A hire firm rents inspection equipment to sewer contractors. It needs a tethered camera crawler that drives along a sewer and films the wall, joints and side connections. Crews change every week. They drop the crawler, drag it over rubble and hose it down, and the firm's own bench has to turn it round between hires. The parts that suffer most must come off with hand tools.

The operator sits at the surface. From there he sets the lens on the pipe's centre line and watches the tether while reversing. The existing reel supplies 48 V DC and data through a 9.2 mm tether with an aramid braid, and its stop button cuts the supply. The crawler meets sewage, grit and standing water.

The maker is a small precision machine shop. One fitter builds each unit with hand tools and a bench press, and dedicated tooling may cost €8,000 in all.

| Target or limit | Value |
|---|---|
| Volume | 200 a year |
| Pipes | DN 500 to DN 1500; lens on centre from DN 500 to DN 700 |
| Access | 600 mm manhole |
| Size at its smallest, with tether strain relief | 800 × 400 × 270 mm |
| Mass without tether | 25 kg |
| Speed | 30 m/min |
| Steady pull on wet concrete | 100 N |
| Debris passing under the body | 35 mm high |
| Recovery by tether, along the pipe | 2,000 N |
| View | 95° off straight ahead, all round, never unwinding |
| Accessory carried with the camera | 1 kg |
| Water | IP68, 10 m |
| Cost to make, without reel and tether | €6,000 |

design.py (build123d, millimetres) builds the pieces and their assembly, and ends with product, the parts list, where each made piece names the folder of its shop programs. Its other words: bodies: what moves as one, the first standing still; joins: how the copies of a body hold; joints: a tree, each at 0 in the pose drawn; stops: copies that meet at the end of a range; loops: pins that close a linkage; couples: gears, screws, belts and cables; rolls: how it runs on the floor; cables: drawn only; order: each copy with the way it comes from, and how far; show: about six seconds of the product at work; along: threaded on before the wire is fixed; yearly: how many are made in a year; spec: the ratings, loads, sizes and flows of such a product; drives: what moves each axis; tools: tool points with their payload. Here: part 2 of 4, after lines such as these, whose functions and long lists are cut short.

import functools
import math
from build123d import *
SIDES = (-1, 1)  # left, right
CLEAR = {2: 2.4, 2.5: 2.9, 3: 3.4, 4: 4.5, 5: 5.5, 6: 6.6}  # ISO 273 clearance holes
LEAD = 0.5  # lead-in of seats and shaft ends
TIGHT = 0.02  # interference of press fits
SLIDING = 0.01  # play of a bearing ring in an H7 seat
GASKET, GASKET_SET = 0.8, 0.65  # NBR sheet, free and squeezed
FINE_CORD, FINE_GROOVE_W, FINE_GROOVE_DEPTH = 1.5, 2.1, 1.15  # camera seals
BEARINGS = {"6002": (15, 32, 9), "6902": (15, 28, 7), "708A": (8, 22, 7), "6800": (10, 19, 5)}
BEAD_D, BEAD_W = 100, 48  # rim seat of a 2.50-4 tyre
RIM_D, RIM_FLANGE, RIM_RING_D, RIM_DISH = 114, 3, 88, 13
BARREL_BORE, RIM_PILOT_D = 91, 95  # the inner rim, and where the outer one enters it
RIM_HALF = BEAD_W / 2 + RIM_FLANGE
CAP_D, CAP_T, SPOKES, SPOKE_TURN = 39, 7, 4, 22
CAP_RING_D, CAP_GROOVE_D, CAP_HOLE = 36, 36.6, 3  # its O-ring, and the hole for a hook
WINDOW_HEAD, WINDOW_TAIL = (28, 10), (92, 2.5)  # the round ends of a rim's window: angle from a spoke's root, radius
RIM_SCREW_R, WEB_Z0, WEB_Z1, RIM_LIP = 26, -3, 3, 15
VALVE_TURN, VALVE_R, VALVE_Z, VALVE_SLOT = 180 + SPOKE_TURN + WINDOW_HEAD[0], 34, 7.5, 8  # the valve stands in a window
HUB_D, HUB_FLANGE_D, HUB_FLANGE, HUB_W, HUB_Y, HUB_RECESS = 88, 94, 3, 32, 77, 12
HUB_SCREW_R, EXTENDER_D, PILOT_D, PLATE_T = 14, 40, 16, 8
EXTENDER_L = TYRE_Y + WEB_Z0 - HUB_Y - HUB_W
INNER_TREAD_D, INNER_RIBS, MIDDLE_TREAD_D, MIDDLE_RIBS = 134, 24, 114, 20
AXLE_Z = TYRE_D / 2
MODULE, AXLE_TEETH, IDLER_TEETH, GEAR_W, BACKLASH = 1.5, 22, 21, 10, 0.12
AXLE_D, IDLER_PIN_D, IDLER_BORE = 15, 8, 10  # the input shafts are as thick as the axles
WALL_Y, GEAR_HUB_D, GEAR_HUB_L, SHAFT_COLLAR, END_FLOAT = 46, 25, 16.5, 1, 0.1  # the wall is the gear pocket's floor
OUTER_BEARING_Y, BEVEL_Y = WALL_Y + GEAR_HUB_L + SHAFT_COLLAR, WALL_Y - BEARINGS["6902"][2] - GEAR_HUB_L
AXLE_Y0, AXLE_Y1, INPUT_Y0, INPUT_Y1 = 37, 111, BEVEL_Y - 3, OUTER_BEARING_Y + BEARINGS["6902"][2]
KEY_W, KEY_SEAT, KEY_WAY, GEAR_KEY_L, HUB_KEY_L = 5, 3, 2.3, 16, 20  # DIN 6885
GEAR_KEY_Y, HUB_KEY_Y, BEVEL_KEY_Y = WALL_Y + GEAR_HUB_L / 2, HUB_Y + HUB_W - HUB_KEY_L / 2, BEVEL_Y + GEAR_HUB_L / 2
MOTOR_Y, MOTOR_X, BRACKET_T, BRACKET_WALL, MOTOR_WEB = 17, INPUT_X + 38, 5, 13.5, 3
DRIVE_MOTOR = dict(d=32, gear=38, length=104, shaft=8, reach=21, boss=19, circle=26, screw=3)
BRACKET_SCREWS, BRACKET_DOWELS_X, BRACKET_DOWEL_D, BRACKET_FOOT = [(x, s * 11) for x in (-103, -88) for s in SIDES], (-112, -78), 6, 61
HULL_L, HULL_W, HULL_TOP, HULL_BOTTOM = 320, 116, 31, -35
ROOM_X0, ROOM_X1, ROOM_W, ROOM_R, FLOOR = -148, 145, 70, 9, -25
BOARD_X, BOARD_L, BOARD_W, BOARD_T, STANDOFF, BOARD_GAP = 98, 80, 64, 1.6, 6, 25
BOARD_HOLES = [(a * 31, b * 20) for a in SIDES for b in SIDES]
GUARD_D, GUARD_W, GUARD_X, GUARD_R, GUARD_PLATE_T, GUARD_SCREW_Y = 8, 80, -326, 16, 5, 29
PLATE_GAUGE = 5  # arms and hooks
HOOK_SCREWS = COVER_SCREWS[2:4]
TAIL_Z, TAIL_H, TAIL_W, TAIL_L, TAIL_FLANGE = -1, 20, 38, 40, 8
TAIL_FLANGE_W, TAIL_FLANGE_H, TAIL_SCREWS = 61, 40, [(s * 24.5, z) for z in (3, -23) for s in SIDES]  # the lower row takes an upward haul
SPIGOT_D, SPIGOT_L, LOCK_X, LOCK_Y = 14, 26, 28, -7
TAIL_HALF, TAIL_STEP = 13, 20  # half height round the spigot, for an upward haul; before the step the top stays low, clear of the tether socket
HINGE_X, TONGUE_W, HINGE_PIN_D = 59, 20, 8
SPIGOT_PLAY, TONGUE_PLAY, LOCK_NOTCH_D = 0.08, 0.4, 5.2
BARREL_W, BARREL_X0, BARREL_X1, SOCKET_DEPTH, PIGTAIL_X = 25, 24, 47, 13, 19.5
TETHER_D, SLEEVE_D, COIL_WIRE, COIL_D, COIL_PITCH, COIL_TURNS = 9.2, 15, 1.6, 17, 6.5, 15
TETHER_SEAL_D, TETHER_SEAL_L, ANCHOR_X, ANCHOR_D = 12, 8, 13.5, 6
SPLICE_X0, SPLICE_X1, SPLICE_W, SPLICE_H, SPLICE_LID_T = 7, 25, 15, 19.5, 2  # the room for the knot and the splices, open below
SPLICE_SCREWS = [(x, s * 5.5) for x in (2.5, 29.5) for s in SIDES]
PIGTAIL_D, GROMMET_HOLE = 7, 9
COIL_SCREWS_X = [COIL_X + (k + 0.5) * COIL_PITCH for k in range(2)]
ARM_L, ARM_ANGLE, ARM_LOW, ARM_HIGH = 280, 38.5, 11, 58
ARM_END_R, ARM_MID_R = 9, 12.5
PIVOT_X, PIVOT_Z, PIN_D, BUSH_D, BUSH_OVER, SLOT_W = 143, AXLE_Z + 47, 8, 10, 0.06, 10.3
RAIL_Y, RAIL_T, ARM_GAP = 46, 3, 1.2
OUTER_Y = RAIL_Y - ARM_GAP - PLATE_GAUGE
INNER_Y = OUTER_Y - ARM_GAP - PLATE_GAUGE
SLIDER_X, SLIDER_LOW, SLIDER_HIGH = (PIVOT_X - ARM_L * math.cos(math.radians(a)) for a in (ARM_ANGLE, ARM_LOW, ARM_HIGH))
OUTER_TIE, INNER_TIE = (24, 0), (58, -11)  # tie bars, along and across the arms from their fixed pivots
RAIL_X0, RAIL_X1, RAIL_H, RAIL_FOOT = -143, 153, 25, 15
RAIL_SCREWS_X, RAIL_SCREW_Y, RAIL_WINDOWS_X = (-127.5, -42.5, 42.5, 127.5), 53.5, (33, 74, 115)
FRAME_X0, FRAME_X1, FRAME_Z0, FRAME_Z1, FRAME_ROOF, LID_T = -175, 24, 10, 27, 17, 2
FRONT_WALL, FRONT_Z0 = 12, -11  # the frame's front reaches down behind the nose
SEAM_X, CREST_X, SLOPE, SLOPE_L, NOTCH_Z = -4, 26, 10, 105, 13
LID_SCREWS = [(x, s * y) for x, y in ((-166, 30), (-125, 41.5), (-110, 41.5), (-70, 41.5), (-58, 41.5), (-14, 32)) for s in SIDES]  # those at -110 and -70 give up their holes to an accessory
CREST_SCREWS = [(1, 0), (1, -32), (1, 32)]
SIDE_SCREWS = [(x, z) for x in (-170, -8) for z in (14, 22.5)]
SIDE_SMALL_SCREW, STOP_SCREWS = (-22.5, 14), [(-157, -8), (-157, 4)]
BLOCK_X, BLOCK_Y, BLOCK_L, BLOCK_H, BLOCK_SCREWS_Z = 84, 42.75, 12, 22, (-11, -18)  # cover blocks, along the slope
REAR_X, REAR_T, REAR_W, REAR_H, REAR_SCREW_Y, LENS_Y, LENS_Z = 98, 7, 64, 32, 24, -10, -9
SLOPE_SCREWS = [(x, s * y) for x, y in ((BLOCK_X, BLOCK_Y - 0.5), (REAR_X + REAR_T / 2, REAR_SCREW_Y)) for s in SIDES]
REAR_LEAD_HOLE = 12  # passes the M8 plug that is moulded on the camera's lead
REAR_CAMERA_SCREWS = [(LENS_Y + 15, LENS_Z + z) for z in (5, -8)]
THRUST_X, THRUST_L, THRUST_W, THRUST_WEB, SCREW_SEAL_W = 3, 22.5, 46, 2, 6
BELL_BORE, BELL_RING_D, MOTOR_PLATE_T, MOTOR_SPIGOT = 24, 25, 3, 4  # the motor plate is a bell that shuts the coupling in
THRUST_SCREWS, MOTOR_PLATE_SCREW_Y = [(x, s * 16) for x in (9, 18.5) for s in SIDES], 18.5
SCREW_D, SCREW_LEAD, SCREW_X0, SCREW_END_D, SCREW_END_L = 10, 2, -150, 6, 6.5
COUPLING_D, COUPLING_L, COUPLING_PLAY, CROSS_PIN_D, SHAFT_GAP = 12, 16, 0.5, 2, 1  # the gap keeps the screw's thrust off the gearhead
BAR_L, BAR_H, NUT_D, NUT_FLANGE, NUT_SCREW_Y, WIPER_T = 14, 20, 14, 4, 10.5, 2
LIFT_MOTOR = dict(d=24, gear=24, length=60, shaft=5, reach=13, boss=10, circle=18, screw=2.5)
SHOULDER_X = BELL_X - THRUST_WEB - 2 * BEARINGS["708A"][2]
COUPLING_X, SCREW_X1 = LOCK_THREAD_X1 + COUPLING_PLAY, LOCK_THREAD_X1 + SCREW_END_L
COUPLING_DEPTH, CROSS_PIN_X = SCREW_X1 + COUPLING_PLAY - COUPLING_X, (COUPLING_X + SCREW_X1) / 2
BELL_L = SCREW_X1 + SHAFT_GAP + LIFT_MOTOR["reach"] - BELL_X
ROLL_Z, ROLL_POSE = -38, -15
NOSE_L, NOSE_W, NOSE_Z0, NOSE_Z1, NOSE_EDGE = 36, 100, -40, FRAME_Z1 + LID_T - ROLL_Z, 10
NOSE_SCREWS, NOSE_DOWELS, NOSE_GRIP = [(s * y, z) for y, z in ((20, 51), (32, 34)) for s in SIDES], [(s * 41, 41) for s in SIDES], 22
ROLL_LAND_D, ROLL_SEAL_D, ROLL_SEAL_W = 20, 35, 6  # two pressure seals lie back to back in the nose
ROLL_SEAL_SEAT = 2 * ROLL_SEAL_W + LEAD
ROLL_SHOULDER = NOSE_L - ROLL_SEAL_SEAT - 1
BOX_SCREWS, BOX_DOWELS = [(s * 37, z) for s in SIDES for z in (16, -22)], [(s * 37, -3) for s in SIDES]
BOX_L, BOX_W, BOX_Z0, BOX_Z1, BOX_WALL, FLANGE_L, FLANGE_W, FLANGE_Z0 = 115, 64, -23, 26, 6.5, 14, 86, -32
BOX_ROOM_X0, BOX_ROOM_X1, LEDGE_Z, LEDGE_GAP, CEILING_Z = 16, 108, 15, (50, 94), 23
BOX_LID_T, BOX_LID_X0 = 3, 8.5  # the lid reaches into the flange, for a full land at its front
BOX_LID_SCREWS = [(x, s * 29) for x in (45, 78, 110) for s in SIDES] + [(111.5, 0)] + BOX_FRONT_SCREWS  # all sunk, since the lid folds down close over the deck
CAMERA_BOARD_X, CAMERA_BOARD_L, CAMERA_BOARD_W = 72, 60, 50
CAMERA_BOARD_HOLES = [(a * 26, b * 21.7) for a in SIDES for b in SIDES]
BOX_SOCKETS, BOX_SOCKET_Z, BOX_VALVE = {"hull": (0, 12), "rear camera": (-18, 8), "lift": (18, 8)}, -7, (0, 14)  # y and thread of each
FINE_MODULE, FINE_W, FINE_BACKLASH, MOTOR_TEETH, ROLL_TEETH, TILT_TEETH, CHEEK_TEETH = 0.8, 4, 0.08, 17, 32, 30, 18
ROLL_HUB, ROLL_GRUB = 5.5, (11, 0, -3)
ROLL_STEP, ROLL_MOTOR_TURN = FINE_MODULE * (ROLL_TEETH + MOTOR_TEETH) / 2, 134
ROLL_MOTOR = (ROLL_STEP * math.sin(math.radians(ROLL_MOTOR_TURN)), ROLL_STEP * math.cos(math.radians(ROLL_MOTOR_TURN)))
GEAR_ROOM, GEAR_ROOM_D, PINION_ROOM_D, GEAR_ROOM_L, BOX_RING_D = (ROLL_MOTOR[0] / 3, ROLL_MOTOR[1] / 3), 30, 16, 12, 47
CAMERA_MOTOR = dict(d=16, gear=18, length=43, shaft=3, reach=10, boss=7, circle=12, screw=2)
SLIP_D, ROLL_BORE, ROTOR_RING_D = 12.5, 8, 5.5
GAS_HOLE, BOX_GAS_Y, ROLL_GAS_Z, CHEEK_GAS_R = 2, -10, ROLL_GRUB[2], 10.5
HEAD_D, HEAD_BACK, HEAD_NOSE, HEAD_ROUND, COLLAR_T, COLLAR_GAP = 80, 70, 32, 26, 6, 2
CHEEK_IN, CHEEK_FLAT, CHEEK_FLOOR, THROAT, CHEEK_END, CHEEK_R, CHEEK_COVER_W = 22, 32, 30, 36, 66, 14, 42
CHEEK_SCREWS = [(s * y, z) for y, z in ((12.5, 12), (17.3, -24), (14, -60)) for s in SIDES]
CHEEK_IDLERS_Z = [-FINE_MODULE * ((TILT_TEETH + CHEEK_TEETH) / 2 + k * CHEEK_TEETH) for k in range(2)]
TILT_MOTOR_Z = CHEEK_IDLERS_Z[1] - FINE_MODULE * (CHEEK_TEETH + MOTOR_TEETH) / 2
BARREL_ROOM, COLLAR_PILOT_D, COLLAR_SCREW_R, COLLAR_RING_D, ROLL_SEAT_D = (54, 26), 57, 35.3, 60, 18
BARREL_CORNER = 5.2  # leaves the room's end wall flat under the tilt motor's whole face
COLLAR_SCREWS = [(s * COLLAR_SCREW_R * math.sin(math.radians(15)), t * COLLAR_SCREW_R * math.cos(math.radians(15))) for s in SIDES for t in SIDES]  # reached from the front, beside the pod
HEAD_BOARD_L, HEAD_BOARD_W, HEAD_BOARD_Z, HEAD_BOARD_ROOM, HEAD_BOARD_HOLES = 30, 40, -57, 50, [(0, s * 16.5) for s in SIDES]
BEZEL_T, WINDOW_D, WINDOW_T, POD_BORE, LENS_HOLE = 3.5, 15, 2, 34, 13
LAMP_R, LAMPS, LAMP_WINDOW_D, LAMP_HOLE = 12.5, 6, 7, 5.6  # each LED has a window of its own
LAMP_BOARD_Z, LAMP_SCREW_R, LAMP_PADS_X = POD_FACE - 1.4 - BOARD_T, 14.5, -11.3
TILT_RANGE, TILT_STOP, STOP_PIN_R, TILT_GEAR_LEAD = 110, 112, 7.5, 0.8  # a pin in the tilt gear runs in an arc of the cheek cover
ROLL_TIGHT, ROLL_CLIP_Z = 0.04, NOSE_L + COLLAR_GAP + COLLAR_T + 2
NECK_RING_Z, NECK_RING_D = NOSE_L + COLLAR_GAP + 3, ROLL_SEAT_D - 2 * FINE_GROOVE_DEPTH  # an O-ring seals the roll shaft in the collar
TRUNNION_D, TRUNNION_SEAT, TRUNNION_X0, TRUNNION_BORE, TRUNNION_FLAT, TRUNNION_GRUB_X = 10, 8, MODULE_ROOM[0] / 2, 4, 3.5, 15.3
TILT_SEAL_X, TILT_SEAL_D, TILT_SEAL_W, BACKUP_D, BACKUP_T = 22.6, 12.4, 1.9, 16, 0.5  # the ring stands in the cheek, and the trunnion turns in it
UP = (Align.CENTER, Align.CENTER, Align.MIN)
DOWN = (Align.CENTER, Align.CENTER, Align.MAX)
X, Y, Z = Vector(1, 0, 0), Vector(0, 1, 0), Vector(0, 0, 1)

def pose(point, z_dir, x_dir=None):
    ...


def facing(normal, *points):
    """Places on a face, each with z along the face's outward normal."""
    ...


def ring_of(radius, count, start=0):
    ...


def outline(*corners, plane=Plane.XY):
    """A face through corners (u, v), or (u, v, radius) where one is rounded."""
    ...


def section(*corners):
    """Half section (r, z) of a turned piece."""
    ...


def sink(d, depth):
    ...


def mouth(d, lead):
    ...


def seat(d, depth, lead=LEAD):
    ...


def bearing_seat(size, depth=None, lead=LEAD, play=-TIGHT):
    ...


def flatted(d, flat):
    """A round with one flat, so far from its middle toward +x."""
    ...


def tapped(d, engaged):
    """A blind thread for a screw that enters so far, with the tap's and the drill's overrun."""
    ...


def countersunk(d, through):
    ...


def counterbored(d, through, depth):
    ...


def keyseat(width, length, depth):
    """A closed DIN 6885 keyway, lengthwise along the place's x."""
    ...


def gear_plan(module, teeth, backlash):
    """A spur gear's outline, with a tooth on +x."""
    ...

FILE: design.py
def make_motor_bracket():
    """Stands on z = 0; the motors bear on x = 0. A bearing behind each pinion keeps the tooth force off the gearhead."""
    with BuildPart() as bracket:
        with Locations((-BRACKET_WALL / 2, 0)):
            Box(BRACKET_WALL, ROOM_W - 2, 17 - FLOOR, align=UP)
        foot = [(0, 27), (-BRACKET_WALL, 27), (-BRACKET_WALL, INPUT_Y0 - 1, 6), (-BRACKET_FOOT, INPUT_Y0 - 1, 4)]
        extrude(outline(*foot, *[(x, -y, *r) for x, y, *r in reversed(foot)]), BRACKET_T)
        with Locations(*[(x - MOTOR_X, y, BRACKET_T) for x, y in BRACKET_SCREWS]):
            sink(CLEAR[4], BRACKET_T)
        with Locations(*[(x - MOTOR_X, 0, BRACKET_T) for x in BRACKET_DOWELS_X]):
            sink(BRACKET_DOWEL_D - TIGHT, BRACKET_T)
        with facing(-X, *[(-BRACKET_WALL, s * MOTOR_Y, -FLOOR) for s in SIDES]):
            bearing_seat("6902")
            sink(24.5, BRACKET_WALL - MOTOR_WEB)
            with PolarLocations(DRIVE_MOTOR["circle"] / 2, 4, 45):
                counterbored(3, BRACKET_WALL, BRACKET_WALL - MOTOR_WEB)
        with facing(X, *[(0, s * MOTOR_Y, -FLOOR) for s in SIDES]):
            seat(DRIVE_MOTOR["boss"] + 0.1, MOTOR_WEB, 0.3)
    return bracket.part


def make_guard():
    """Its ends stand on x = 0."""
    reach = GUARD_X + HULL_L / 2 + 0.5
    with BuildPart() as guard:
        with BuildLine() as path:
            FilletPolyline((0, -GUARD_W / 2), (reach, -GUARD_W / 2), (reach, GUARD_W / 2), (0, GUARD_W / 2), radius=GUARD_R)
        with BuildSketch(Plane((0, -GUARD_W / 2, 0), z_dir=X)):
            Circle(GUARD_D / 2)
        sweep(path=path.line)
    return guard.part


def make_guard_plate():
    with BuildPart() as plate:
        with BuildSketch():
            RectangleRounded(GUARD_W + 20, 22, 6)
            with GridLocations(GUARD_W, 0, 2, 1):
                Circle(GUARD_D / 2 + 0.1, mode=Mode.SUBTRACT)
            with GridLocations(2 * GUARD_SCREW_Y, 0, 2, 1):
                Circle(CLEAR[4] / 2, mode=Mode.SUBTRACT)
        extrude(amount=GUARD_PLATE_T)
    return plate.part


def make_hook():
    """Takes the lowering rope; drawn from the middle axle."""
    with BuildPart() as hook:
        with BuildSketch():
            add(outline((-71, 21.5, 3), (-14, 21.5, 3), (-14, 32, 3), (-52, 43, 20), (-108, 66, 5), (-106, 84, 5), (-74, 73, 3), (-70, 81, 3), (-115, 96, 12), (-119, 59, 12)))
            add(outline((-66, 32, 1.5), (-42, 32, 1), (-92, 51, 1)), mode=Mode.SUBTRACT)
            with Locations(*HOOK_SCREWS):
                Circle(CLEAR[4] / 2, mode=Mode.SUBTRACT)
        extrude(amount=PLATE_GAUGE)
    return hook.part


def make_board(length, width, holes, d):
    with BuildPart() as board:
        with BuildSketch():
            RectangleRounded(length, width, 3)
            with Locations(*holes):
                Circle(d / 2, mode=Mode.SUBTRACT)
        extrude(amount=BOARD_T)
    return board.part


def make_drive_board():
    return make_board(BOARD_L, BOARD_W, BOARD_HOLES, 3.2)


def make_control_board():
    return make_board(BOARD_L, BOARD_W, BOARD_HOLES, 3.2)


def make_camera_board():
    return make_board(CAMERA_BOARD_L, CAMERA_BOARD_W, CAMERA_BOARD_HOLES, 2.7)


def make_head_board():
    return make_board(HEAD_BOARD_L, HEAD_BOARD_W, HEAD_BOARD_HOLES, 2.7)


LAMP_PLACES, LAMP_SCREWS = ring_of(LAMP_R, LAMPS, 30), ring_of(LAMP_SCREW_R, 2, 60)


def make_lamp_board():
    with BuildPart() as board:
        with BuildSketch():
            Circle(POD_BORE / 2 - 0.2)
            Circle(LENS_HOLE / 2, mode=Mode.SUBTRACT)
            with Locations(*LAMP_SCREWS):
                Circle(1.1, mode=Mode.SUBTRACT)
        extrude(amount=BOARD_T)
    return board.part


# ---------------------------------------------------------------- gear train; shafts count z from the crawler's middle plane

def shaft_blank(z0, z1, groove=()):
    """A shaft with the collar that lies between its gear and the outer bearing."""
    r, front, back = AXLE_D / 2, OUTER_BEARING_Y - SHAFT_COLLAR, OUTER_BEARING_Y
    return section((0, z0), (r - LEAD, z0), (r, z0 + LEAD), *groove, (r, front), (r + 2, front), (r + 2, back), (r, back), (r, z1 - 2 * LEAD), (r - 2 * LEAD, z1), (0, z1))


def make_axle():
    with BuildPart() as axle:
        revolve(shaft_blank(AXLE_Y0, AXLE_Y1))
        with Locations((0, 0, AXLE_Y1)):
            tapped(6, 10)
        for z, length in ((GEAR_KEY_Y, GEAR_KEY_L), (HUB_KEY_Y, HUB_KEY_L)):
            with Locations(pose((AXLE_D / 2, 0, z), X, Z)):
                add(keyseat(KEY_W, length, KEY_SEAT), mode=Mode.SUBTRACT)
    return axle.part


def make_input_shaft():
    r = AXLE_D / 2  # DIN 471 groove 14.3 x 1.1
    with BuildPart() as shaft:
        revolve(shaft_blank(INPUT_Y0, INPUT_Y1, [(r, BEVEL_Y - 1.1), (7.15, BEVEL_Y - 1.1), (7.15, BEVEL_Y), (r, BEVEL_Y)]))
        with Locations(*[pose((r, 0, z), X, Z) for z in (GEAR_KEY_Y, BEVEL_KEY_Y)]):
            add(keyseat(KEY_W, GEAR_KEY_L, KEY_SEAT), mode=Mode.SUBTRACT)
    return shaft.part


def train_gear(teeth):
    """A keyed gear; its short hub bears on the inner bearing's inner ring, and its long one gives the key its length."""
    bore = AXLE_D + 0.02
    with BuildPart() as gear:
        extrude(Pos(0, 0, 1) * gear_plan(MODULE, teeth, BACKLASH), GEAR_W)
        Cylinder(bore / 2 + 3.2, 1, align=UP)
        with Locations((0, 0, GEAR_HUB_L)):
            Cylinder(GEAR_HUB_D / 2, GEAR_HUB_L - GEAR_W - 1, align=DOWN)
            seat(bore, GEAR_HUB_L)
        Box(bore / 2 + KEY_WAY, KEY_W, GEAR_HUB_L, align=(Align.MIN, Align.CENTER, Align.MIN), mode=Mode.SUBTRACT)
    return gear.part


def make_axle_gear():
    return train_gear(AXLE_TEETH)


def make_input_gear():
    return train_gear(IDLER_TEETH)


def make_idler():
    with BuildPart() as idler:
        extrude(Pos(0, 0, 1) * gear_plan(MODULE, IDLER_TEETH, BACKLASH), GEAR_W)
        with Locations((0, 0, 0.1)):
            Cylinder(8, GEAR_W + 1.8, align=UP)
        with Locations((0, 0, GEAR_W + 1.9)):
            seat(IDLER_BORE, GEAR_W + 2)
    return idler.part


# ---------------------------------------------------------------- wheels

def make_hub():
    r, bore = HUB_D / 2, AXLE_D / 2 + 0.02
    with BuildPart() as hub:
        revolve(section((r - 4, 0), (HUB_FLANGE_D / 2 - LEAD, 0), (HUB_FLANGE_D / 2, LEAD), (HUB_FLANGE_D / 2, HUB_FLANGE), (r, HUB_FLANGE), (r, HUB_W - 1), (r - 1, HUB_W), (bore, HUB_W), (bore, HUB_RECESS + LEAD), (bore + LEAD, HUB_RECESS), (r - 8, HUB_RECESS)))
        Box(AXLE_D / 2 + KEY_WAY, KEY_W, HUB_W, align=(Align.MIN, Align.CENTER, Align.MIN), mode=Mode.SUBTRACT)
        with Locations((0, 0, HUB_W)), PolarLocations(HUB_SCREW_R, 4, 45):
            tapped(4, 10)
    return hub.part


def ribbed_tread(d, ribs):
    r, bore, wide = d / 2, HUB_D / 2 + 0.05, HUB_W - HUB_FLANGE
    with BuildPart() as tread:
        revolve(section((bore, 0), (r - 2, 0), (r, 4), (r - 2, wide, 7), (bore, wide)))
        groove = Solid.extrude(Pos(0, 0, 5) * outline((r - 6, -2, 1.5), (r + 1, -4), (r + 1, 4), (r - 6, 2, 1.5)), (-1, 0, wide))
        with PolarLocations(0, ribs):
            add(groove, mode=Mode.SUBTRACT)
    return tread.part


def make_inner_tread():
    return ribbed_tread(INNER_TREAD_D, INNER_RIBS)


def make_middle_tread():
    return ribbed_tread(MIDDLE_TREAD_D, MIDDLE_RIBS)


def axle_cap(length, outer_end):
    """Bolts to a hub and is drawn against the axle's end."""
    r, pilot, deep = EXTENDER_D / 2, AXLE_D / 2 + 0.05, AXLE_Y1 - HUB_Y - HUB_W
    with BuildPart() as cap:
        revolve(section((CLEAR[6] / 2, PLATE_T), (CLEAR[6] / 2, deep), (pilot, deep), (pilot, LEAD), (pilot + LEAD, 0), (r - LEAD, 0), (r, LEAD), (r, length - LEAD), (r - LEAD, length), *outer_end))
        with Locations((0, 0, length)), PolarLocations(HUB_SCREW_R, 4, 45):
            sink(CLEAR[4], length)
    return cap.part


def make_wheel_plate():
    return axle_cap(PLATE_T, [])


def make_extender():
    pilot, tip = PILOT_D / 2 - 0.03, EXTENDER_L + 4
    return axle_cap(EXTENDER_L, [(pilot, EXTENDER_L), (pilot, tip - LEAD), (pilot - LEAD, tip), (5.5, tip), (5.5, PLATE_T)])


def make_inner_rim():
    """The barrel under the tyre; z = 0 is the tyre's middle plane."""
    r, bore, recess, pilot, end = BEAD_D / 2, BARREL_BORE / 2, RIM_PILOT_D / 2, PILOT_D / 2, BEAD_W / 2 - 0.3
    with BuildPart() as rim:
        revolve(section((pilot, WEB_Z0 + LEAD), (pilot + LEAD, WEB_Z0), (bore - 0.5, WEB_Z0, 3), (bore + 0.5, -RIM_HALF), (RIM_D / 2, -RIM_HALF, 1), (RIM_D / 2, -BEAD_W / 2), (r, -BEAD_W / 2),
                        (r, end - 1), (r - 1, end), (recess + LEAD, end), (recess, end - LEAD), (recess, RIM_LIP - 1), (bore, RIM_LIP - 3), (bore, WEB_Z1, 3), (pilot, WEB_Z1)))
        with Locations((0, 0, WEB_Z1)):
            with PolarLocations(HUB_SCREW_R, 4, 45):
                sink(CLEAR[4], WEB_Z1 - WEB_Z0)
            with PolarLocations(RIM_SCREW_R, SPOKES, SPOKE_TURN):
                sink(CLEAR[4], WEB_Z1 - WEB_Z0)
        with Locations((0, 0, WEB_Z1 + 0.5)), PolarLocations(r, 1, VALVE_TURN):
            Box(20, VALVE_SLOT, RIM_HALF, align=UP, mode=Mode.SUBTRACT)  # open, so that the rim slides over the bent valve
    return rim.part


def rim_window():
    """The teardrop between two swept spokes; the spoke before it has its root on +x."""
    spot = lambda r, a: Vector(*ring_of(r, 1, a)[0])
    outer, (start, big), (end, small) = RIM_RING_D / 2 - 0.6, WINDOW_HEAD, WINDOW_TAIL
    head, tail = spot(outer - big, start), spot(outer - small, end)
    way = tail - head
    touch = math.degrees(math.atan2(way.Y, way.X) + math.acos((big - small) / way.length))
    return Face(Wire([
        Edge.make_three_point_arc(spot(outer, start), spot(outer, (start + end) / 2), spot(outer, end)),
        Edge.make_three_point_arc(spot(outer, end), tail + spot(small, (end + touch) / 2), tail + spot(small, touch)),
        Edge.make_line(tail + spot(small, touch), head + spot(big, touch)),
        Edge.make_three_point_arc(head + spot(big, touch), head + spot(big, (touch + start + 360) / 2), spot(outer, start)),
    ]))


def spoke_disc():
    lip, ring, bore, dish = RIM_PILOT_D / 2 - 0.04, RIM_RING_D / 2, CAP_D / 2, RIM_HALF - RIM_DISH
    return section((bore, WEB_Z1), (RIM_SCREW_R + 5, WEB_Z1), (ring, RIM_LIP), (lip - LEAD, RIM_LIP), (lip, RIM_LIP + LEAD), (lip, BEAD_W / 2, 0.4), (RIM_D / 2, BEAD_W / 2), (RIM_D / 2, RIM_HALF, 1),
                   (ring + 1, RIM_HALF), (ring, RIM_HALF - 1), (bore + 3, dish), (bore + LEAD, dish), (bore, dish - LEAD))


def make_outer_rim():
    """Outer flange and spokes; z = 0 is the tyre's middle plane, and a spoke's root lies on +x."""
    with BuildPart() as rim:
        revolve(spoke_disc())
        window = Solid.extrude(rim_window(), (0, 0, RIM_HALF))
        with PolarLocations(0, SPOKES):
            add(window, mode=Mode.SUBTRACT)
        with facing(-Z, *[(x, y, WEB_Z1) for x, y in ring_of(RIM_SCREW_R, SPOKES)]):
            tapped(4, 6)
    return rim.part


def make_hub_cap():
    """Rests on the wheel's screw heads; its O-ring holds it in the rim."""
    r, root, hole = CAP_D / 2 - 0.1, CAP_GROOVE_D / 2, CAP_HOLE / 2
    low, high = (CAP_T - FINE_GROOVE_W) / 2, (CAP_T + FINE_GROOVE_W) / 2
    with BuildPart() as cap:
        revolve(section((hole, 0), (r - LEAD, 0), (r, LEAD), (r, low), (root, low), (root, high), (r, high), (r, CAP_T - LEAD), (r - LEAD, CAP_T), (hole, CAP_T)))
    return cap.part


# ---------------------------------------------------------------- tail

def make_tail_block():
    with BuildPart() as block:
        with BuildSketch(Plane.YZ):
            with Locations((0, (TAIL_H - TAIL_FLANGE_H) / 2)):
                RectangleRounded(TAIL_FLANGE_W, TAIL_FLANGE_H, 4)
        extrude(amount=TAIL_FLANGE)
        extrude(outline((0, -TAIL_HALF), (TAIL_L, -TAIL_HALF), (TAIL_L, TAIL_HALF), (TAIL_STEP, TAIL_HALF), (TAIL_STEP, TAIL_H / 2), (0, TAIL_H / 2), plane=Plane.XZ), TAIL_W / 2, both=True)
        with facing(X, (TAIL_L, 0, 0)):
            seat(SPIGOT_D, SPIGOT_L + 1)
        with facing(X, *[(TAIL_FLANGE, y, z) for y, z in TAIL_SCREWS]):
            sink(CLEAR[5], TAIL_FLANGE)
        with Locations((LOCK_X, LOCK_Y, TAIL_HALF)):
            sink(LOCK_NOTCH_D, TAIL_HALF + 3)
            sink(5, 2 * TAIL_HALF)
    return block.part


def make_clevis():
    """The hinge is its y axis."""
    r, back = TAIL_H / 2, TAIL_L - HINGE_X
    with BuildPart() as clevis:
        with BuildSketch(Plane.XZ):
            Circle(r)
            Rectangle(-back, TAIL_H, align=(Align.MAX, Align.CENTER))
        extrude(amount=TAIL_W / 2, both=True)
        with Locations((-r, 0, 0)):
            Box(3 * r, TONGUE_W + TONGUE_PLAY, TAIL_H, align=(Align.MIN, Align.CENTER, Align.CENTER), mode=Mode.SUBTRACT)
        with facing(-X, (back, 0, 0)):
            Cylinder((SPIGOT_D - SPIGOT_PLAY) / 2, SPIGOT_L, align=UP)
        chamfer(clevis.edges().sort_by(Axis.X)[0], LEAD)
        with Locations((LOCK_X - HINGE_X, LOCK_Y, r)):
            sink(LOCK_NOTCH_D, TAIL_H)  # notch for the locking screw
        with facing(Y, (0, TAIL_W / 2, 0)):
            seat(HINGE_PIN_D - TIGHT, TAIL_W, 0.3)
    return clevis.part


def make_tether_head():
    """The hinge is its y axis; its square heel holds the tether level."""
    r, barrel, socket_r = TAIL_H / 2, BARREL_W / 2, (COIL_D + COIL_WIRE) / 2 + 0.1
    with BuildPart() as head:
        extrude(outline((-r, -barrel), (BARREL_X0, -barrel), (BARREL_X0, r), (-r, r, r + 1), plane=Plane.XZ), TONGUE_W / 2, both=True)
        with BuildSketch(Plane.YZ.offset(BARREL_X0)):
            RectangleRounded(BARREL_W, BARREL_W, (BARREL_W - TONGUE_W) / 2)
        extrude(amount=BARREL_X1 - BARREL_X0)
        chamfer(head.edges().group_by(Axis.X)[-1], 1)
        with facing(X, (BARREL_X1, 0, 0)):
            seat(2 * socket_r, SOCKET_DEPTH)
            sink(TETHER_SEAL_D, SOCKET_DEPTH + TETHER_SEAL_L)
            sink(TETHER_D + 0.8, BARREL_X1 - SPLICE_X1 + 1)
        with BuildSketch(Plane.XY.offset(-barrel)):
            with Locations(((SPLICE_X0 + SPLICE_X1) / 2, 0)):
                RectangleRounded(SPLICE_X1 - SPLICE_X0, SPLICE_W, 4.2)
        extrude(amount=SPLICE_H, mode=Mode.SUBTRACT)
        with facing(-Z, *[(x, y, -barrel) for x, y in SPLICE_SCREWS]):
            tapped(2.5, 4)
        with facing(Y, (ANCHOR_X, TONGUE_W / 2, 0)):
            sink(ANCHOR_D - TIGHT, TONGUE_W)  # the aramid braid is tied round this pin
        with facing(Y, (0, TONGUE_W / 2, 0)):
            seat(HINGE_PIN_D + 0.1, TONGUE_W, 0.3)
        with Locations(*[(x, 0, barrel) for x in COIL_SCREWS_X]):
            sink(3, 4)
    return head.part


def make_splice_lid():
    """Shuts the tether head's room once it is poured; the yellow lead leaves through it."""
    (x0, _), (x1, _) = SPLICE_SCREWS[0], SPLICE_SCREWS[-1]
    with BuildPart() as lid:
        with BuildSketch():
            with Locations(((x0 + x1) / 2, 0)):
                RectangleRounded(x1 - x0 + 8, TONGUE_W - 0.4, 2)
            with Locations((PIGTAIL_X, 0)):
                Circle(GROMMET_HOLE / 2, mode=Mode.SUBTRACT)
        extrude(amount=SPLICE_LID_T)
        with facing(-Z, *SPLICE_SCREWS):
            countersunk(2.5, SPLICE_LID_T)
    return lid.part


def make_spring_guard():
    with BuildPart() as guard:
        with BuildLine() as path:
            coil = Helix(COIL_PITCH, COIL_TURNS * COIL_PITCH, COIL_D / 2)
        with BuildSketch(Plane(coil @ 0, z_dir=coil % 0)):
            Circle(COIL_WIRE / 2)
        sweep(path=path.line, is_frenet=True)
    return guard.part


# ---------------------------------------------------------------- scissor

def rail_body():
    """The right rail; its upright stands on y = 0, its foot on z = 0."""
    pins = PIVOT_Z - AXLE_Z - HULL_TOP
    with BuildPart() as rail:
        extrude(outline((0, 0), (RAIL_FOOT, 0), (RAIL_FOOT, RAIL_T), (RAIL_T, RAIL_T), (RAIL_T, RAIL_H), (0, RAIL_H), plane=Plane.YZ.offset(RAIL_X0)), RAIL_X1 - RAIL_X0, dir=X)
        with BuildSketch(Plane.XZ):
            with Locations(((SLIDER_LOW + SLIDER_HIGH) / 2, pins)):
                SlotCenterToCenter(SLIDER_HIGH - SLIDER_LOW - SLOT_W + BUSH_D + BUSH_OVER, SLOT_W)
            with Locations(*[(x, 10) for x in RAIL_WINDOWS_X]):
                SlotOverall(24, 8)
            with Locations((PIVOT_X, pins)):
                Circle(CLEAR[5] / 2)
        extrude(amount=-RAIL_T, mode=Mode.SUBTRACT)
        with Locations(*[(x, RAIL_SCREW_Y - RAIL_Y, RAIL_T) for x in RAIL_SCREWS_X]):
            sink(CLEAR[4], RAIL_T)
    return rail.part


def make_right_rail():
    return rail_body()


def make_left_rail():
    with BuildPart() as rail:
        add(rail_body())
        mirror(about=Plane.XZ, mode=Mode.REPLACE)
    return rail.part


def arm_plan(*lobes):
    """Tangent lines round the bosses (along, across, radius), listed anticlockwise."""
    touch = []
    for (x0, y0, r0), (x1, y1, r1) in zip(lobes, lobes[1:] + lobes[:1]):
        touch.append(math.atan2(y1 - y0, x1 - x0) - math.acos((r0 - r1) / math.hypot(x1 - x0, y1 - y0)))
    on = lambda lobe, a: Vector(lobe[0] + lobe[2] * math.cos(a), lobe[1] + lobe[2] * math.sin(a))
    edges = []
    for k, lobe in enumerate(lobes):
        start, end = touch[k - 1], touch[k]
        edges.append(Edge.make_three_point_arc(on(lobe, start), on(lobe, start + (end - start) % math.tau / 2), on(lobe, end)))
        edges.append(Edge.make_line(on(lobe, end), on(lobes[(k + 1) % len(lobes)], end)))
    return Face(Wire(edges))


def make_outer_arm():
    """From its fixed pivot along +x."""
    middle = (ARM_L / 2, 0, ARM_MID_R)
    with BuildPart() as arm:
        with BuildSketch():
            add(arm_plan((0, 0, ARM_END_R), middle, (ARM_L, 0, ARM_END_R), middle))
            with Locations((0, 0), (ARM_L / 2, 0), (ARM_L, 0)):
                Circle(BUSH_D / 2, mode=Mode.SUBTRACT)
        extrude(amount=PLATE_GAUGE)
        with Locations((*OUTER_TIE, PLATE_GAUGE)):
            countersunk(4, PLATE_GAUGE)
    return arm.part


def make_inner_arm():
    """From its fixed pivot along +x; its three pivot holes are tapped M6."""
    with BuildPart() as arm:
        with BuildSketch():
            add(arm_plan((0, 0, ARM_END_R), (*INNER_TIE, 6.5), (ARM_L, 0, ARM_END_R), (ARM_L / 2, 0, ARM_MID_R)))
            with Locations((0, 0), (ARM_L / 2, 0), (ARM_L, 0)):
                Circle(3, mode=Mode.SUBTRACT)
            with Locations(INNER_TIE):
                Circle(CLEAR[4] / 2, mode=Mode.SUBTRACT)
        extrude(amount=PLATE_GAUGE)
    return arm.part


def cross_rod(d, half, screw, engaged):
    with BuildPart() as rod:
        Cylinder(d / 2, 2 * half)
        chamfer(rod.edges().filter_by(GeomType.CIRCLE), 0.3)
        for s in SIDES:
            with facing(Z * s, (0, 0, s * half)):
                tapped(screw, engaged)
    return rod.part


def make_pivot_shaft():
    return cross_rod(PIN_D - 0.02, RAIL_Y, 5, 9)


def make_outer_tie():
    return cross_rod(8, OUTER_Y, 4, 7)


def make_inner_tie():
    return cross_rod(8, INNER_Y, 4, 7)


def make_cross_bar():
    half = INNER_Y + PLATE_GAUGE
    with BuildPart() as bar:
        Box(BAR_L, 2 * half, BAR_H)
        with facing(-X, (-BAR_L / 2, 0, 0)):
            seat(NUT_D, BAR_L)
        with facing(-X, *[(-BAR_L / 2, s * NUT_SCREW_Y, 0) for s in SIDES]):
            tapped(3, 6)
        for s in SIDES:
            with facing(Y * s, (0, s * half, 0)):
                tapped(6, 11)
    return bar.part


# ---------------------------------------------------------------- platform; z = 0 is the height of the upper pins

CREST = Location((CREST_X, 0, FRAME_Z1), (0, SLOPE, 0))  # underside of the rear cover's slope
on_slope = lambda x, y, z: (CREST * Pos(x, y, z)).position
BLOCK_SCREWS = [(p.X, p.Z) for p in (on_slope(BLOCK_X, 0, z) for z in BLOCK_SCREWS_Z)]


def make_side_plate():
    top, bottom, step, end = FRAME_Z1 + LID_T, -15, NOTCH_Z, on_slope(SLOPE_L, 0, LID_T)
    with BuildPart() as plate:
        with BuildSketch():
            add(outline((FRAME_X0 + 0.5, top - 1, 2), (FRAME_X0 + 0.5, 4, 4), (-166, bottom, 3), (PIVOT_X + 9.5, bottom, 9), (PIVOT_X + 9.5, 8.5, 8), (end.X, end.Z), (CREST_X, top, 20), (-15, top, 3), (-34, step, 4), (-158, step, 4), (-164, top - 1, 2)))
            add(outline((8, 17, 2.5), (8, -7, 2.5), (56, -7, 2), (58, 3, 3)), mode=Mode.SUBTRACT)
            with Locations(((SLIDER_HIGH - 146) / 2, 0)):
                SlotCenterToCenter(SLIDER_HIGH + 146, SLOT_W, mode=Mode.SUBTRACT)
            with Locations((PIVOT_X, 0)):
                Circle(BUSH_D / 2, mode=Mode.SUBTRACT)
            with Locations(*SIDE_SCREWS):
                Circle(CLEAR[4] / 2, mode=Mode.SUBTRACT)
            with Locations(SIDE_SMALL_SCREW, *STOP_SCREWS, *BLOCK_SCREWS):
                Circle(CLEAR[3] / 2, mode=Mode.SUBTRACT)
        extrude(amount=RAIL_T)
    return plate.part

def make_platform_frame():
    with BuildPart() as frame:
        extrude(outline((FRAME_X0, FRONT_Z0), (FRAME_X0 + FRONT_WALL, FRONT_Z0), (FRAME_X0 + FRONT_WALL, FRAME_Z0), (2, FRAME_Z0), (2, FRAME_ROOF), (FRAME_X1, FRAME_ROOF), (FRAME_X1, FRAME_Z1), (FRAME_X0, FRAME_Z1), plane=Plane.XZ), RAIL_Y, both=True)
        extrude(outline((-161, -39, 6), (FRAME_X1, -39), (FRAME_X1, 39), (-161, 39, 6)), FRAME_ROOF, mode=Mode.SUBTRACT)
        extrude(outline((-152, -33, 8), (-24, -33, 8), (-24, 33, 8), (-152, 33, 8)), FRAME_Z1, mode=Mode.SUBTRACT)
        with Locations(*[(x, y, FRAME_Z1) for x, y in LID_SCREWS + CREST_SCREWS]):
            tapped(3, 6)
        with Locations(*[(x, y, FRAME_Z1) for x, y in THRUST_SCREWS]):
            counterbored(4, FRAME_Z1 - FRAME_ROOF, 4.5)
        for s in SIDES:
            with facing(Y * s, *[(x, s * RAIL_Y, z) for x, z in SIDE_SCREWS]):
                tapped(4, 7)
            with facing(Y * s, (SIDE_SMALL_SCREW[0], s * RAIL_Y, SIDE_SMALL_SCREW[1])):
                tapped(3, 7)
        with facing(-X, *[(FRAME_X0, y, ROLL_Z + z) for y, z in NOSE_SCREWS[:2]]):
            tapped(5, 8)
        with facing(-X, *[(FRAME_X0, y, ROLL_Z + z) for y, z in NOSE_SCREWS[2:]]):
            sink(5, FRONT_WALL)
        with facing(-X, *[(FRAME_X0, y, ROLL_Z + z) for y, z in NOSE_DOWELS]):
            sink(3 - TIGHT, FRONT_WALL)
    return frame.part


def make_platform_lid():
    with BuildPart() as lid:
        extrude(outline((FRAME_X0 + 0.2, -RAIL_Y), (SEAM_X - 0.3, -RAIL_Y), (SEAM_X - 0.3, RAIL_Y), (FRAME_X0 + 0.2, RAIL_Y)), LID_T)
        with Locations(*[(x, y, LID_T) for x, y in LID_SCREWS]):
            countersunk(3, LID_T)
    return lid.part


def make_rear_cover():
    end, over = on_slope(SLOPE_L, 0, 0), on_slope(SLOPE_L, 0, LID_T)
    ridge = CREST_X + LID_T * math.tan(math.radians(SLOPE / 2))
    with BuildPart() as cover:
        extrude(outline((SEAM_X, FRAME_Z1), (CREST_X, FRAME_Z1, LID_T), (end.X, end.Z), (over.X, over.Z), (ridge, FRAME_Z1 + LID_T, 2 * LID_T), (SEAM_X, FRAME_Z1 + LID_T), plane=Plane.XZ), RAIL_Y - 0.2, both=True)
        with Locations(*[(x, y, FRAME_Z1 + LID_T) for x, y in CREST_SCREWS]):
            countersunk(3, LID_T)
        with Locations(CREST), Locations(*[(x, y, LID_T) for x, y in SLOPE_SCREWS]):
            countersunk(2.5, LID_T)
    return cover.part


def make_cover_block():
    """Hangs from z = 0; y = 0 lies against the side plate."""
    thick = 2 * (RAIL_Y - BLOCK_Y)
    with BuildPart() as block:
        with Locations((0, -thick / 2)):
            Box(BLOCK_L, thick, BLOCK_H, align=DOWN)
        with Locations((0, BLOCK_Y - 0.5 - RAIL_Y)):
            tapped(2.5, 4)
        with facing(Y, *[(0, 0, z) for z in BLOCK_SCREWS_Z]):
            sink(3, thick)
    return block.part


def make_lift_stop():
    """The outer arm's end meets it when the lift is folded."""
    with BuildPart() as stop:
        with BuildSketch():
            add(outline((-162, -13, 2), (SLIDER_LOW - ARM_END_R, -13, 2), (SLIDER_LOW - ARM_END_R, 9, 2), (-162, 9, 2)))
            with Locations(*STOP_SCREWS):
                Circle(1.5, mode=Mode.SUBTRACT)
        extrude(amount=6)
    return stop.part


def make_rear_plate():
    """Hangs from z = 0, with its front on x = 0."""
    with BuildPart() as plate:
        w = REAR_W / 2
        extrude(outline((-w, 0), (-w, -REAR_H, 8), (w, -REAR_H, 8), (w, 0), plane=Plane.YZ), REAR_T, dir=X)
        with Locations(*[(REAR_T / 2, s * REAR_SCREW_Y) for s in SIDES]):
            tapped(2.5, 6)
        with facing(X, (REAR_T, LENS_Y, LENS_Z)):
            seat(REAR_LEAD_HOLE, REAR_T)
        with facing(-X, (0, LENS_Y, LENS_Z)):
            mouth(REAR_LEAD_HOLE, LEAD)
        with facing(X, *[(REAR_T, y, z) for y, z in REAR_CAMERA_SCREWS]):
            sink(2, REAR_T)
    return plate.part


def thrust_plan():
    w = THRUST_W / 2
    return outline((-w, FRAME_ROOF), (-w, -FRAME_ROOF, 5), (w, -FRAME_ROOF, 5), (w, FRAME_ROOF), plane=Plane.YZ)


def make_thrust_block():
    """Its x axis is the screw's; x = 0 is its front. Two angular contact bearings lie back to back on its web, behind a seal."""
    with BuildPart() as block:
        extrude(thrust_plan(), THRUST_L, dir=X)
        with facing(-X, (0, 0, 0)):
            bearing_seat("708A", SHOULDER_X - THRUST_X + BEARINGS["708A"][2])
            sink(18.5, THRUST_L)
        with facing(X, (THRUST_L, 0, 0)):
            bearing_seat("708A", lead=0.3)
        with BuildSketch(Plane.YZ.offset(THRUST_L)):
            Circle(BELL_RING_D / 2 + FINE_GROOVE_W)
            Circle(BELL_RING_D / 2, mode=Mode.SUBTRACT)
        extrude(amount=-FINE_GROOVE_DEPTH, mode=Mode.SUBTRACT)
        with facing(X, *[(THRUST_L, s * MOTOR_PLATE_SCREW_Y, 0) for s in SIDES]):
            tapped(4, 8.5)
        with Locations(*[(x - THRUST_X, y, FRAME_ROOF) for x, y in THRUST_SCREWS]):
            tapped(4, 6.5)
    return block.part


def make_motor_plate():
    """x = 0 seals on the thrust block; the motor's nose is bedded in its other end."""
    end = BELL_L + MOTOR_SPIGOT
    with BuildPart() as plate:
        extrude(thrust_plan(), end, dir=X)
        with facing(-X, (0, 0, 0)):
            sink(BELL_BORE, BELL_L - MOTOR_PLATE_T)
            sink(LIFT_MOTOR["boss"] + 0.2, end)
        with facing(X, (end, 0, 0)):
            seat(LIFT_MOTOR["d"] + 0.1, MOTOR_SPIGOT)
        with facing(-X, *[(BELL_L - MOTOR_PLATE_T, y, z) for y, z in ring_of(LIFT_MOTOR["circle"] / 2, 4, 45)]):
            countersunk(2.5, MOTOR_PLATE_T)
        with facing(X, *[(end, s * MOTOR_PLATE_SCREW_Y, 0) for s in SIDES]):
            sink(CLEAR[4], end)
    return plate.part


def make_coupling():
    """Carries torque only: it is pinned to the screw's end, and the motor's flatted shaft slides in it."""
    r, bore, shaft = COUPLING_D / 2, SCREW_END_D / 2 + 0.01, LIFT_MOTOR["shaft"]
    with BuildPart() as coupling:
        revolve(section((bore, 0.3), (bore + 0.3, 0), (r - LEAD, 0), (r, LEAD), (r, COUPLING_L - LEAD), (r - LEAD, COUPLING_L), (0, COUPLING_L), (0, COUPLING_DEPTH), (bore, COUPLING_DEPTH)))
        extrude(coupling_bore(), COUPLING_L, dir=Z, mode=Mode.SUBTRACT)
        with Locations((0, 0, COUPLING_L)):
            mouth(shaft - 1, 0.8)
        with facing(Y, (0, r, CROSS_PIN_X - COUPLING_X)):
            sink(CROSS_PIN_D, COUPLING_D)
    return coupling.part


def coupling_bore():
    d = LIFT_MOTOR["shaft"] + 0.04
    return Rot(0, 0, 90) * flatted(d, d / 2 - 0.5)


def make_nose():
    w, (outside, wide) = NOSE_W / 2, BEARINGS["6902"][1:]
    with BuildPart() as nose:
        extrude(outline((-w, NOSE_Z1, 13), (-w, NOSE_Z0, 26), (w, NOSE_Z0, 26), (w, NOSE_Z1, 13), plane=Plane.YZ), NOSE_L, dir=-X)
        fillet(nose.edges().group_by(Axis.X)[0], NOSE_EDGE)
        with facing(-X, (-NOSE_L, 0, 0)):
            seat(ROLL_SEAL_D, ROLL_SEAL_SEAT)
            sink(outside - TIGHT, NOSE_L - ROLL_SHOULDER + wide)
            sink(24, NOSE_L)
        with facing(X, (0, 0, 0)):
            bearing_seat("6902", play=SLIDING)
        with facing(X, *[(0, y, z) for y, z in BOX_SCREWS]):
            tapped(4, 6)
        with facing(-X, *[(-NOSE_L, y, z) for y, z in NOSE_SCREWS]):
            counterbored(5, NOSE_L, NOSE_L - NOSE_GRIP)
        with facing(X, *[(0, y, z) for y, z in BOX_DOWELS + NOSE_DOWELS]):
            sink(3.05, 7)
    return nose.part


ROLL_MOTOR_SCREWS = [(ROLL_MOTOR[0] + y, ROLL_MOTOR[1] + z) for z, y in ring_of(CAMERA_MOTOR["circle"] / 2, 2, ROLL_MOTOR_TURN + 90)]


def make_camera_box():
    w, room = BOX_W / 2, BOX_W / 2 - BOX_WALL
    with BuildPart() as box:
        with BuildSketch(Plane.YZ):
            with Locations((0, (BOX_Z1 + FLANGE_Z0) / 2)):
                RectangleRounded(FLANGE_W, BOX_Z1 - FLANGE_Z0, 8)
        extrude(amount=FLANGE_L)
        extrude(Pos(0, 0, BOX_Z0) * outline((FLANGE_L, -w), (BOX_L, -w, 4), (BOX_L, w, 4), (FLANGE_L, w)), BOX_Z1 - BOX_Z0)
        extrude(Pos(0, 0, BOX_Z0) * outline((BOX_LID_X0, -w - 1, 4.2), (BOX_L, -w - 1), (BOX_L, w + 1), (BOX_LID_X0, w + 1, 4.2)), BOX_Z0 - FLANGE_Z0, dir=-Z, mode=Mode.SUBTRACT)
        # The corners are tighter beside motor and sockets. The board rests on four ledges; the room between them clears its soldered leads.
        ends = BOX_ROOM_X0, BOX_ROOM_X1
        for x0, x1, half, top, corner in ((*ends, room, 0, 4.2), (*ends, room, LEDGE_Z, 5.2), (*ends, room - 8, CEILING_Z, 5.2), (*LEDGE_GAP, room, LEDGE_Z + 3, 5.2)):
            extrude(Pos(0, 0, BOX_Z0) * outline(*[(x, y, corner) for x, y in ((x0, -half), (x1, -half), (x1, half), (x0, half))]), top - BOX_Z0, mode=Mode.SUBTRACT)
        with facing(-Z, *[(x, y, BOX_Z0) for x, y in BOX_LID_SCREWS]):
            tapped(2.5, 4.4)
        with facing(-Z, *[(CAMERA_BOARD_X + x, y, LEDGE_Z) for x, y in CAMERA_BOARD_HOLES]):
            tapped(2.5, 4.4)
        extrude(Plane.YZ * arm_plan((0, 0, GEAR_ROOM_D / 2), (*ROLL_MOTOR, PINION_ROOM_D / 2)), GEAR_ROOM_L, dir=X, mode=Mode.SUBTRACT)
        with BuildSketch(Plane.YZ):
            with Locations(GEAR_ROOM):
                Circle(BOX_RING_D / 2 + FINE_GROOVE_W)
                Circle(BOX_RING_D / 2, mode=Mode.SUBTRACT)
        extrude(amount=FINE_GROOVE_DEPTH, mode=Mode.SUBTRACT)
        wall = BOX_ROOM_X0 - GEAR_ROOM_L
        with facing(-X, (GEAR_ROOM_L, 0, 0)):
            sink(SLIP_D + 0.1, wall)
        with facing(-X, (GEAR_ROOM_L, BOX_GAS_Y, 0)):
            sink(GAS_HOLE, wall)
        with facing(-X, (GEAR_ROOM_L, *ROLL_MOTOR)):
            sink(CAMERA_MOTOR["boss"] + 0.1, wall)
        with facing(-X, *[(GEAR_ROOM_L, y, z) for y, z in ROLL_MOTOR_SCREWS]):
            sink(CLEAR[2], wall)
        with facing(-X, *[(0, y, z) for y, z in BOX_SCREWS]):
            sink(CLEAR[4], FLANGE_L)
        with facing(-X, *[(0, y, z) for y, z in BOX_DOWELS]):
            sink(3 - TIGHT, 7)
        for y, d in BOX_SOCKETS.values():
            with facing(X, (BOX_L, y, BOX_SOCKET_Z)):
                sink(d, BOX_L - BOX_ROOM_X1 + 1)  # 1 mm pitch
        with facing(X, (BOX_L, *BOX_VALVE)):
            sink(8, BOX_L - BOX_ROOM_X1)  # M8 x 1 for the fill valve
    return box.part


def box_lid_plan():
    w = BOX_W / 2 + 0.5
    with BuildSketch(mode=Mode.PRIVATE) as plan:
        add(outline((BOX_LID_X0 + 0.3, -w, 4), (BOX_L, -w, 4), (BOX_L, w, 4), (BOX_LID_X0 + 0.3, w, 4)))
        with Locations(*BOX_LID_SCREWS):
            Circle(CLEAR[2.5] / 2, mode=Mode.SUBTRACT)
    return plan.face()


def make_box_lid():
    with BuildPart() as lid:
        extrude(box_lid_plan(), BOX_LID_T, dir=Z)
        with facing(-Z, *BOX_LID_SCREWS):
            countersunk(2.5, BOX_LID_T)
    return lid.part


def make_box_gasket():
    with BuildPart() as gasket:
        with BuildSketch():
            add(box_lid_plan())
            with Locations(((BOX_ROOM_X0 + BOX_ROOM_X1) / 2, 0)):
                RectangleRounded(BOX_ROOM_X1 - BOX_ROOM_X0, BOX_W - 2 * BOX_WALL, 4.2, mode=Mode.SUBTRACT)
        extrude(amount=GASKET)
    return gasket.part


# ---------------------------------------------------------------- camera head

def make_roll_shaft():
    """z = 0 is the nose's rear face; the head is toward +z."""
    shoulder, collar, land, press = ROLL_SHOULDER, NOSE_L + COLLAR_GAP, ROLL_LAND_D / 2, (ROLL_SEAT_D + ROLL_TIGHT) / 2
    clip, end, tip, bore = -FINE_W - ROLL_HUB, 0.5 - GEAR_ROOM_L, ROLL_CLIP_Z + 3.3, ROLL_BORE / 2  # DIN 471 grooves 14.3 x 1.1 and 17 x 1.3
    with BuildPart() as shaft:
        revolve(section((bore, end + LEAD), (bore + LEAD, end), (7.2, end), (7.5, end + 0.3), (7.5, clip - 1.1), (7.15, clip - 1.1), (7.15, clip), (7.5, clip), (7.5, shoulder), (9.3, shoulder), (land, shoulder + 1.5), (land, collar), (press, collar),
                        (press, ROLL_CLIP_Z), (8.5, ROLL_CLIP_Z), (8.5, ROLL_CLIP_Z + 1.3), (press, ROLL_CLIP_Z + 1.3), (press, tip - LEAD), (press - LEAD, tip), (bore, tip)))
        with Locations((8, 0, -3)):
            Box(2, 10, 5, mode=Mode.SUBTRACT)  # flat for the gear's set screw, which keeps the two gas holes in line
        with facing(-X, (-7.5, 0, ROLL_GAS_Z)):
            sink(GAS_HOLE, 7.5)
        with BuildSketch(Plane.XY.offset(NECK_RING_Z)):
            Circle(press + 1)
            Circle(NECK_RING_D / 2, mode=Mode.SUBTRACT)
        extrude(amount=FINE_GROOVE_W, mode=Mode.SUBTRACT)
    return shaft.part


def make_roll_gear():
    with BuildPart() as gear:
        extrude(Pos(0, 0, -ROLL_HUB - FINE_W) * gear_plan(FINE_MODULE, ROLL_TEETH, FINE_BACKLASH), FINE_W)
        revolve(section((0, -ROLL_HUB), (11, -ROLL_HUB), (11, -0.5), (9.5, -0.5), (9.5, 0), (0, 0)))
        seat(15.02, 10, 0.3)
        with facing(X, ROLL_GRUB):
            sink(3, 5)
        with facing(-X, (-ROLL_GRUB[0], 0, ROLL_GAS_Z)):
            sink(GAS_HOLE, 5)
    return gear.part


def pinion_bore():
    """Takes the motor's shaft with its flat."""
    d = CAMERA_MOTOR["shaft"] + 0.04
    return Rot(0, 0, 90) * flatted(d, d / 2 - 0.5)


def tilt_gear_bore():
    """The trunnion's flat clocks the stop pin to the lens."""
    return flatted(TRUNNION_SEAT + 0.02, TRUNNION_FLAT + 0.02)


def make_motor_pinion():
    with BuildPart() as pinion:
        extrude(gear_plan(FINE_MODULE, MOTOR_TEETH, FINE_BACKLASH), FINE_W)
        extrude(pinion_bore(), FINE_W, dir=Z, mode=Mode.SUBTRACT)
    return pinion.part


def make_cheek_idler():
    with BuildPart() as gear:
        extrude(gear_plan(FINE_MODULE, CHEEK_TEETH, FINE_BACKLASH), FINE_W)
        with Locations((0, 0, FINE_W)):
            seat(3.05, FINE_W, 0.2)
    return gear.part


def make_tilt_gear():
    with BuildPart() as gear:
        extrude(gear_plan(FINE_MODULE, TILT_TEETH, FINE_BACKLASH), FINE_W)
        extrude(tilt_gear_bore(), FINE_W, dir=Z, mode=Mode.SUBTRACT)
        with facing(-Z, (0, 0, 0)):
            mouth(2 * TRUNNION_FLAT, TILT_GEAR_LEAD)  # clears the radius at the trunnion's collar
        with Locations((STOP_PIN_R, 0, FINE_W)):
            sink(3 - TIGHT, FINE_W)
    return gear.part


def make_collar():
    """z = 0 lies against the fork."""
    r, pilot, bore = HEAD_D / 2, COLLAR_PILOT_D / 2 - 0.03, ROLL_SEAT_D / 2
    with BuildPart() as collar:
        revolve(section((bore, LEAD - COLLAR_T), (bore + LEAD, -COLLAR_T), (r - 1, -COLLAR_T), (r, 1 - COLLAR_T), (r, -0.3), (r - 0.3, 0), (pilot, 0), (pilot, 2 - LEAD), (pilot - LEAD, 2), (bore, 2)))
        with Locations(*COLLAR_SCREWS):
            sink(3, COLLAR_T)
        with Locations((0, COLLAR_SCREW_R)):
            sink(3 - TIGHT, COLLAR_T)
    return collar.part


def head_skin():
    return section((0, -HEAD_BACK), (HEAD_D / 2, -HEAD_BACK), (HEAD_D / 2, HEAD_NOSE, HEAD_ROUND), (0, HEAD_NOSE))


def cheek_pocket(x):
    """The gear pocket's plan, on the cheek at x."""
    with BuildSketch(Plane((x, 0, TILT_MOTOR_Z / 2), Z, X), mode=Mode.PRIVATE) as plan:
        SlotCenterToCenter(-TILT_MOTOR_Z, 2 * CHEEK_R)
    return plan.sketch.face()


def make_fork():
    with BuildPart() as fork:
        revolve(head_skin())
        extrude(outline((-CHEEK_IN, HEAD_NOSE), (-CHEEK_IN, -THROAT, 7), (CHEEK_IN, -THROAT, 7), (CHEEK_IN, HEAD_NOSE), plane=Plane.XZ), HEAD_D, both=True, mode=Mode.SUBTRACT)
        with facing(-Z, (0, 0, -HEAD_BACK)):
            seat(COLLAR_PILOT_D, 2.5)
            sink(HEAD_BOARD_ROOM, HEAD_BACK + HEAD_BOARD_Z)
        with facing(-Z, *[(x, y, HEAD_BOARD_Z) for x, y in HEAD_BOARD_HOLES]):
            tapped(2.5, 4.4)
        with BuildSketch(Plane.XY.offset(-HEAD_BACK)):
            RectangleRounded(*BARREL_ROOM, BARREL_CORNER)
        extrude(amount=HEAD_BACK - THROAT - 2.5, mode=Mode.SUBTRACT)
        with BuildSketch(Plane.XY.offset(-HEAD_BACK)):
            Circle(COLLAR_RING_D / 2 + FINE_GROOVE_W)
            Circle(COLLAR_RING_D / 2, mode=Mode.SUBTRACT)
        extrude(amount=FINE_GROOVE_DEPTH, mode=Mode.SUBTRACT)
        with facing(-Z, *[(x, y, -HEAD_BACK) for x, y in COLLAR_SCREWS]):
            sink(CLEAR[3], HEAD_BACK - THROAT)
        with facing(-Z, (0, COLLAR_SCREW_R, -HEAD_BACK)):
            sink(3.05, 4.5)
        for s in SIDES:
            with Locations(pose((s * CHEEK_FLAT, 0, -CHEEK_END), X * s, Z)):
                Box(2 * HEAD_D, HEAD_D, HEAD_D, align=(Align.MIN, Align.CENTER, Align.MIN), mode=Mode.SUBTRACT)
            extrude(cheek_pocket(s * CHEEK_FLOOR), CHEEK_FLAT - CHEEK_FLOOR, dir=X * s, mode=Mode.SUBTRACT)
            with facing(X * s, (s * CHEEK_FLOOR, 0, 0)):
                bearing_seat("6800", lead=0.3)
                sink(BACKUP_D, CHEEK_FLOOR - TILT_SEAL_X - TILT_SEAL_W)
                sink(TILT_SEAL_D, CHEEK_FLOOR - TILT_SEAL_X)
                sink(TRUNNION_D + 0.2, CHEEK_FLOOR - CHEEK_IN)
            with facing(X * s, *[(s * CHEEK_FLAT, y, z) for y, z in CHEEK_SCREWS]):
                tapped(2.5, 5.4)
        wall = CHEEK_FLOOR - BARREL_ROOM[0] / 2
        with facing(X, *[(CHEEK_FLOOR, 0, z) for z in CHEEK_IDLERS_Z]):
            sink(3 - TIGHT, 4.5)
        with Locations(pose((CHEEK_FLOOR, 0, TILT_MOTOR_Z), X, Z)):
            sink(CAMERA_MOTOR["boss"] + 0.1, wall)
            with PolarLocations(CAMERA_MOTOR["circle"] / 2, 2, 90):
                countersunk(2, wall)
        with facing(-X, (-CHEEK_FLOOR, 0, TILT_MOTOR_Z - 8)):
            sink(11, wall)  # the pod's wires
        with facing(X, (CHEEK_FLOOR, 0, TILT_MOTOR_Z - CHEEK_GAS_R)):
            sink(GAS_HOLE, wall)
    return fork.part


def make_cheek_cover():
    """Cut from the head's skin, on the +x cheek."""
    base = CHEEK_FLAT + GASKET_SET
    with BuildPart() as cover:
        revolve(head_skin())
        extrude(cheek_plan(base), HEAD_D, dir=X, mode=Mode.INTERSECT)
        extrude(cheek_pocket(base), 2.3, dir=X, mode=Mode.SUBTRACT)
        with facing(-X, (base, 0, TILT_MOTOR_Z)):
            sink(8, 5)
        with BuildSketch(Plane((base, 0, TILT_MOTOR_Z / 2), Z, X)):
            SlotCenterToCenter(-TILT_MOTOR_Z, 6)
        extrude(amount=5, mode=Mode.SUBTRACT)  # way for the wires
        with BuildSketch(Plane((base, 0, 0), Z, X)):
            with BuildLine(mode=Mode.PRIVATE) as way:
                CenterArc((0, 0), STOP_PIN_R, -TILT_STOP, 2 * TILT_STOP)
            SlotArc(way.edge(), 3.3)
        extrude(amount=4.3, mode=Mode.SUBTRACT)  # its ends stop the tilt before the wires twist off
        with facing(X, *[(HEAD_D / 2, y, z) for y, z in CHEEK_SCREWS]):
            counterbored(2.5, HEAD_D / 2, HEAD_D / 2 - base - 2)
    return cover.part


def cheek_plan(x):
    w = CHEEK_COVER_W / 2
    return outline((-w, 0.3 - CHEEK_END, 3), (w, 0.3 - CHEEK_END, 3), (w, 20.5, 19), (-w, 20.5, 19), plane=Plane.YZ.offset(x))


def make_cheek_gasket():
    with BuildPart() as gasket:
        extrude(cheek_plan(0), GASKET, dir=X)
        extrude(cheek_pocket(0), GASKET, dir=X, mode=Mode.SUBTRACT)
        with facing(X, *[(GASKET, y, z) for y, z in CHEEK_SCREWS]):
            sink(CLEAR[2.5], GASKET)
    return gasket.part
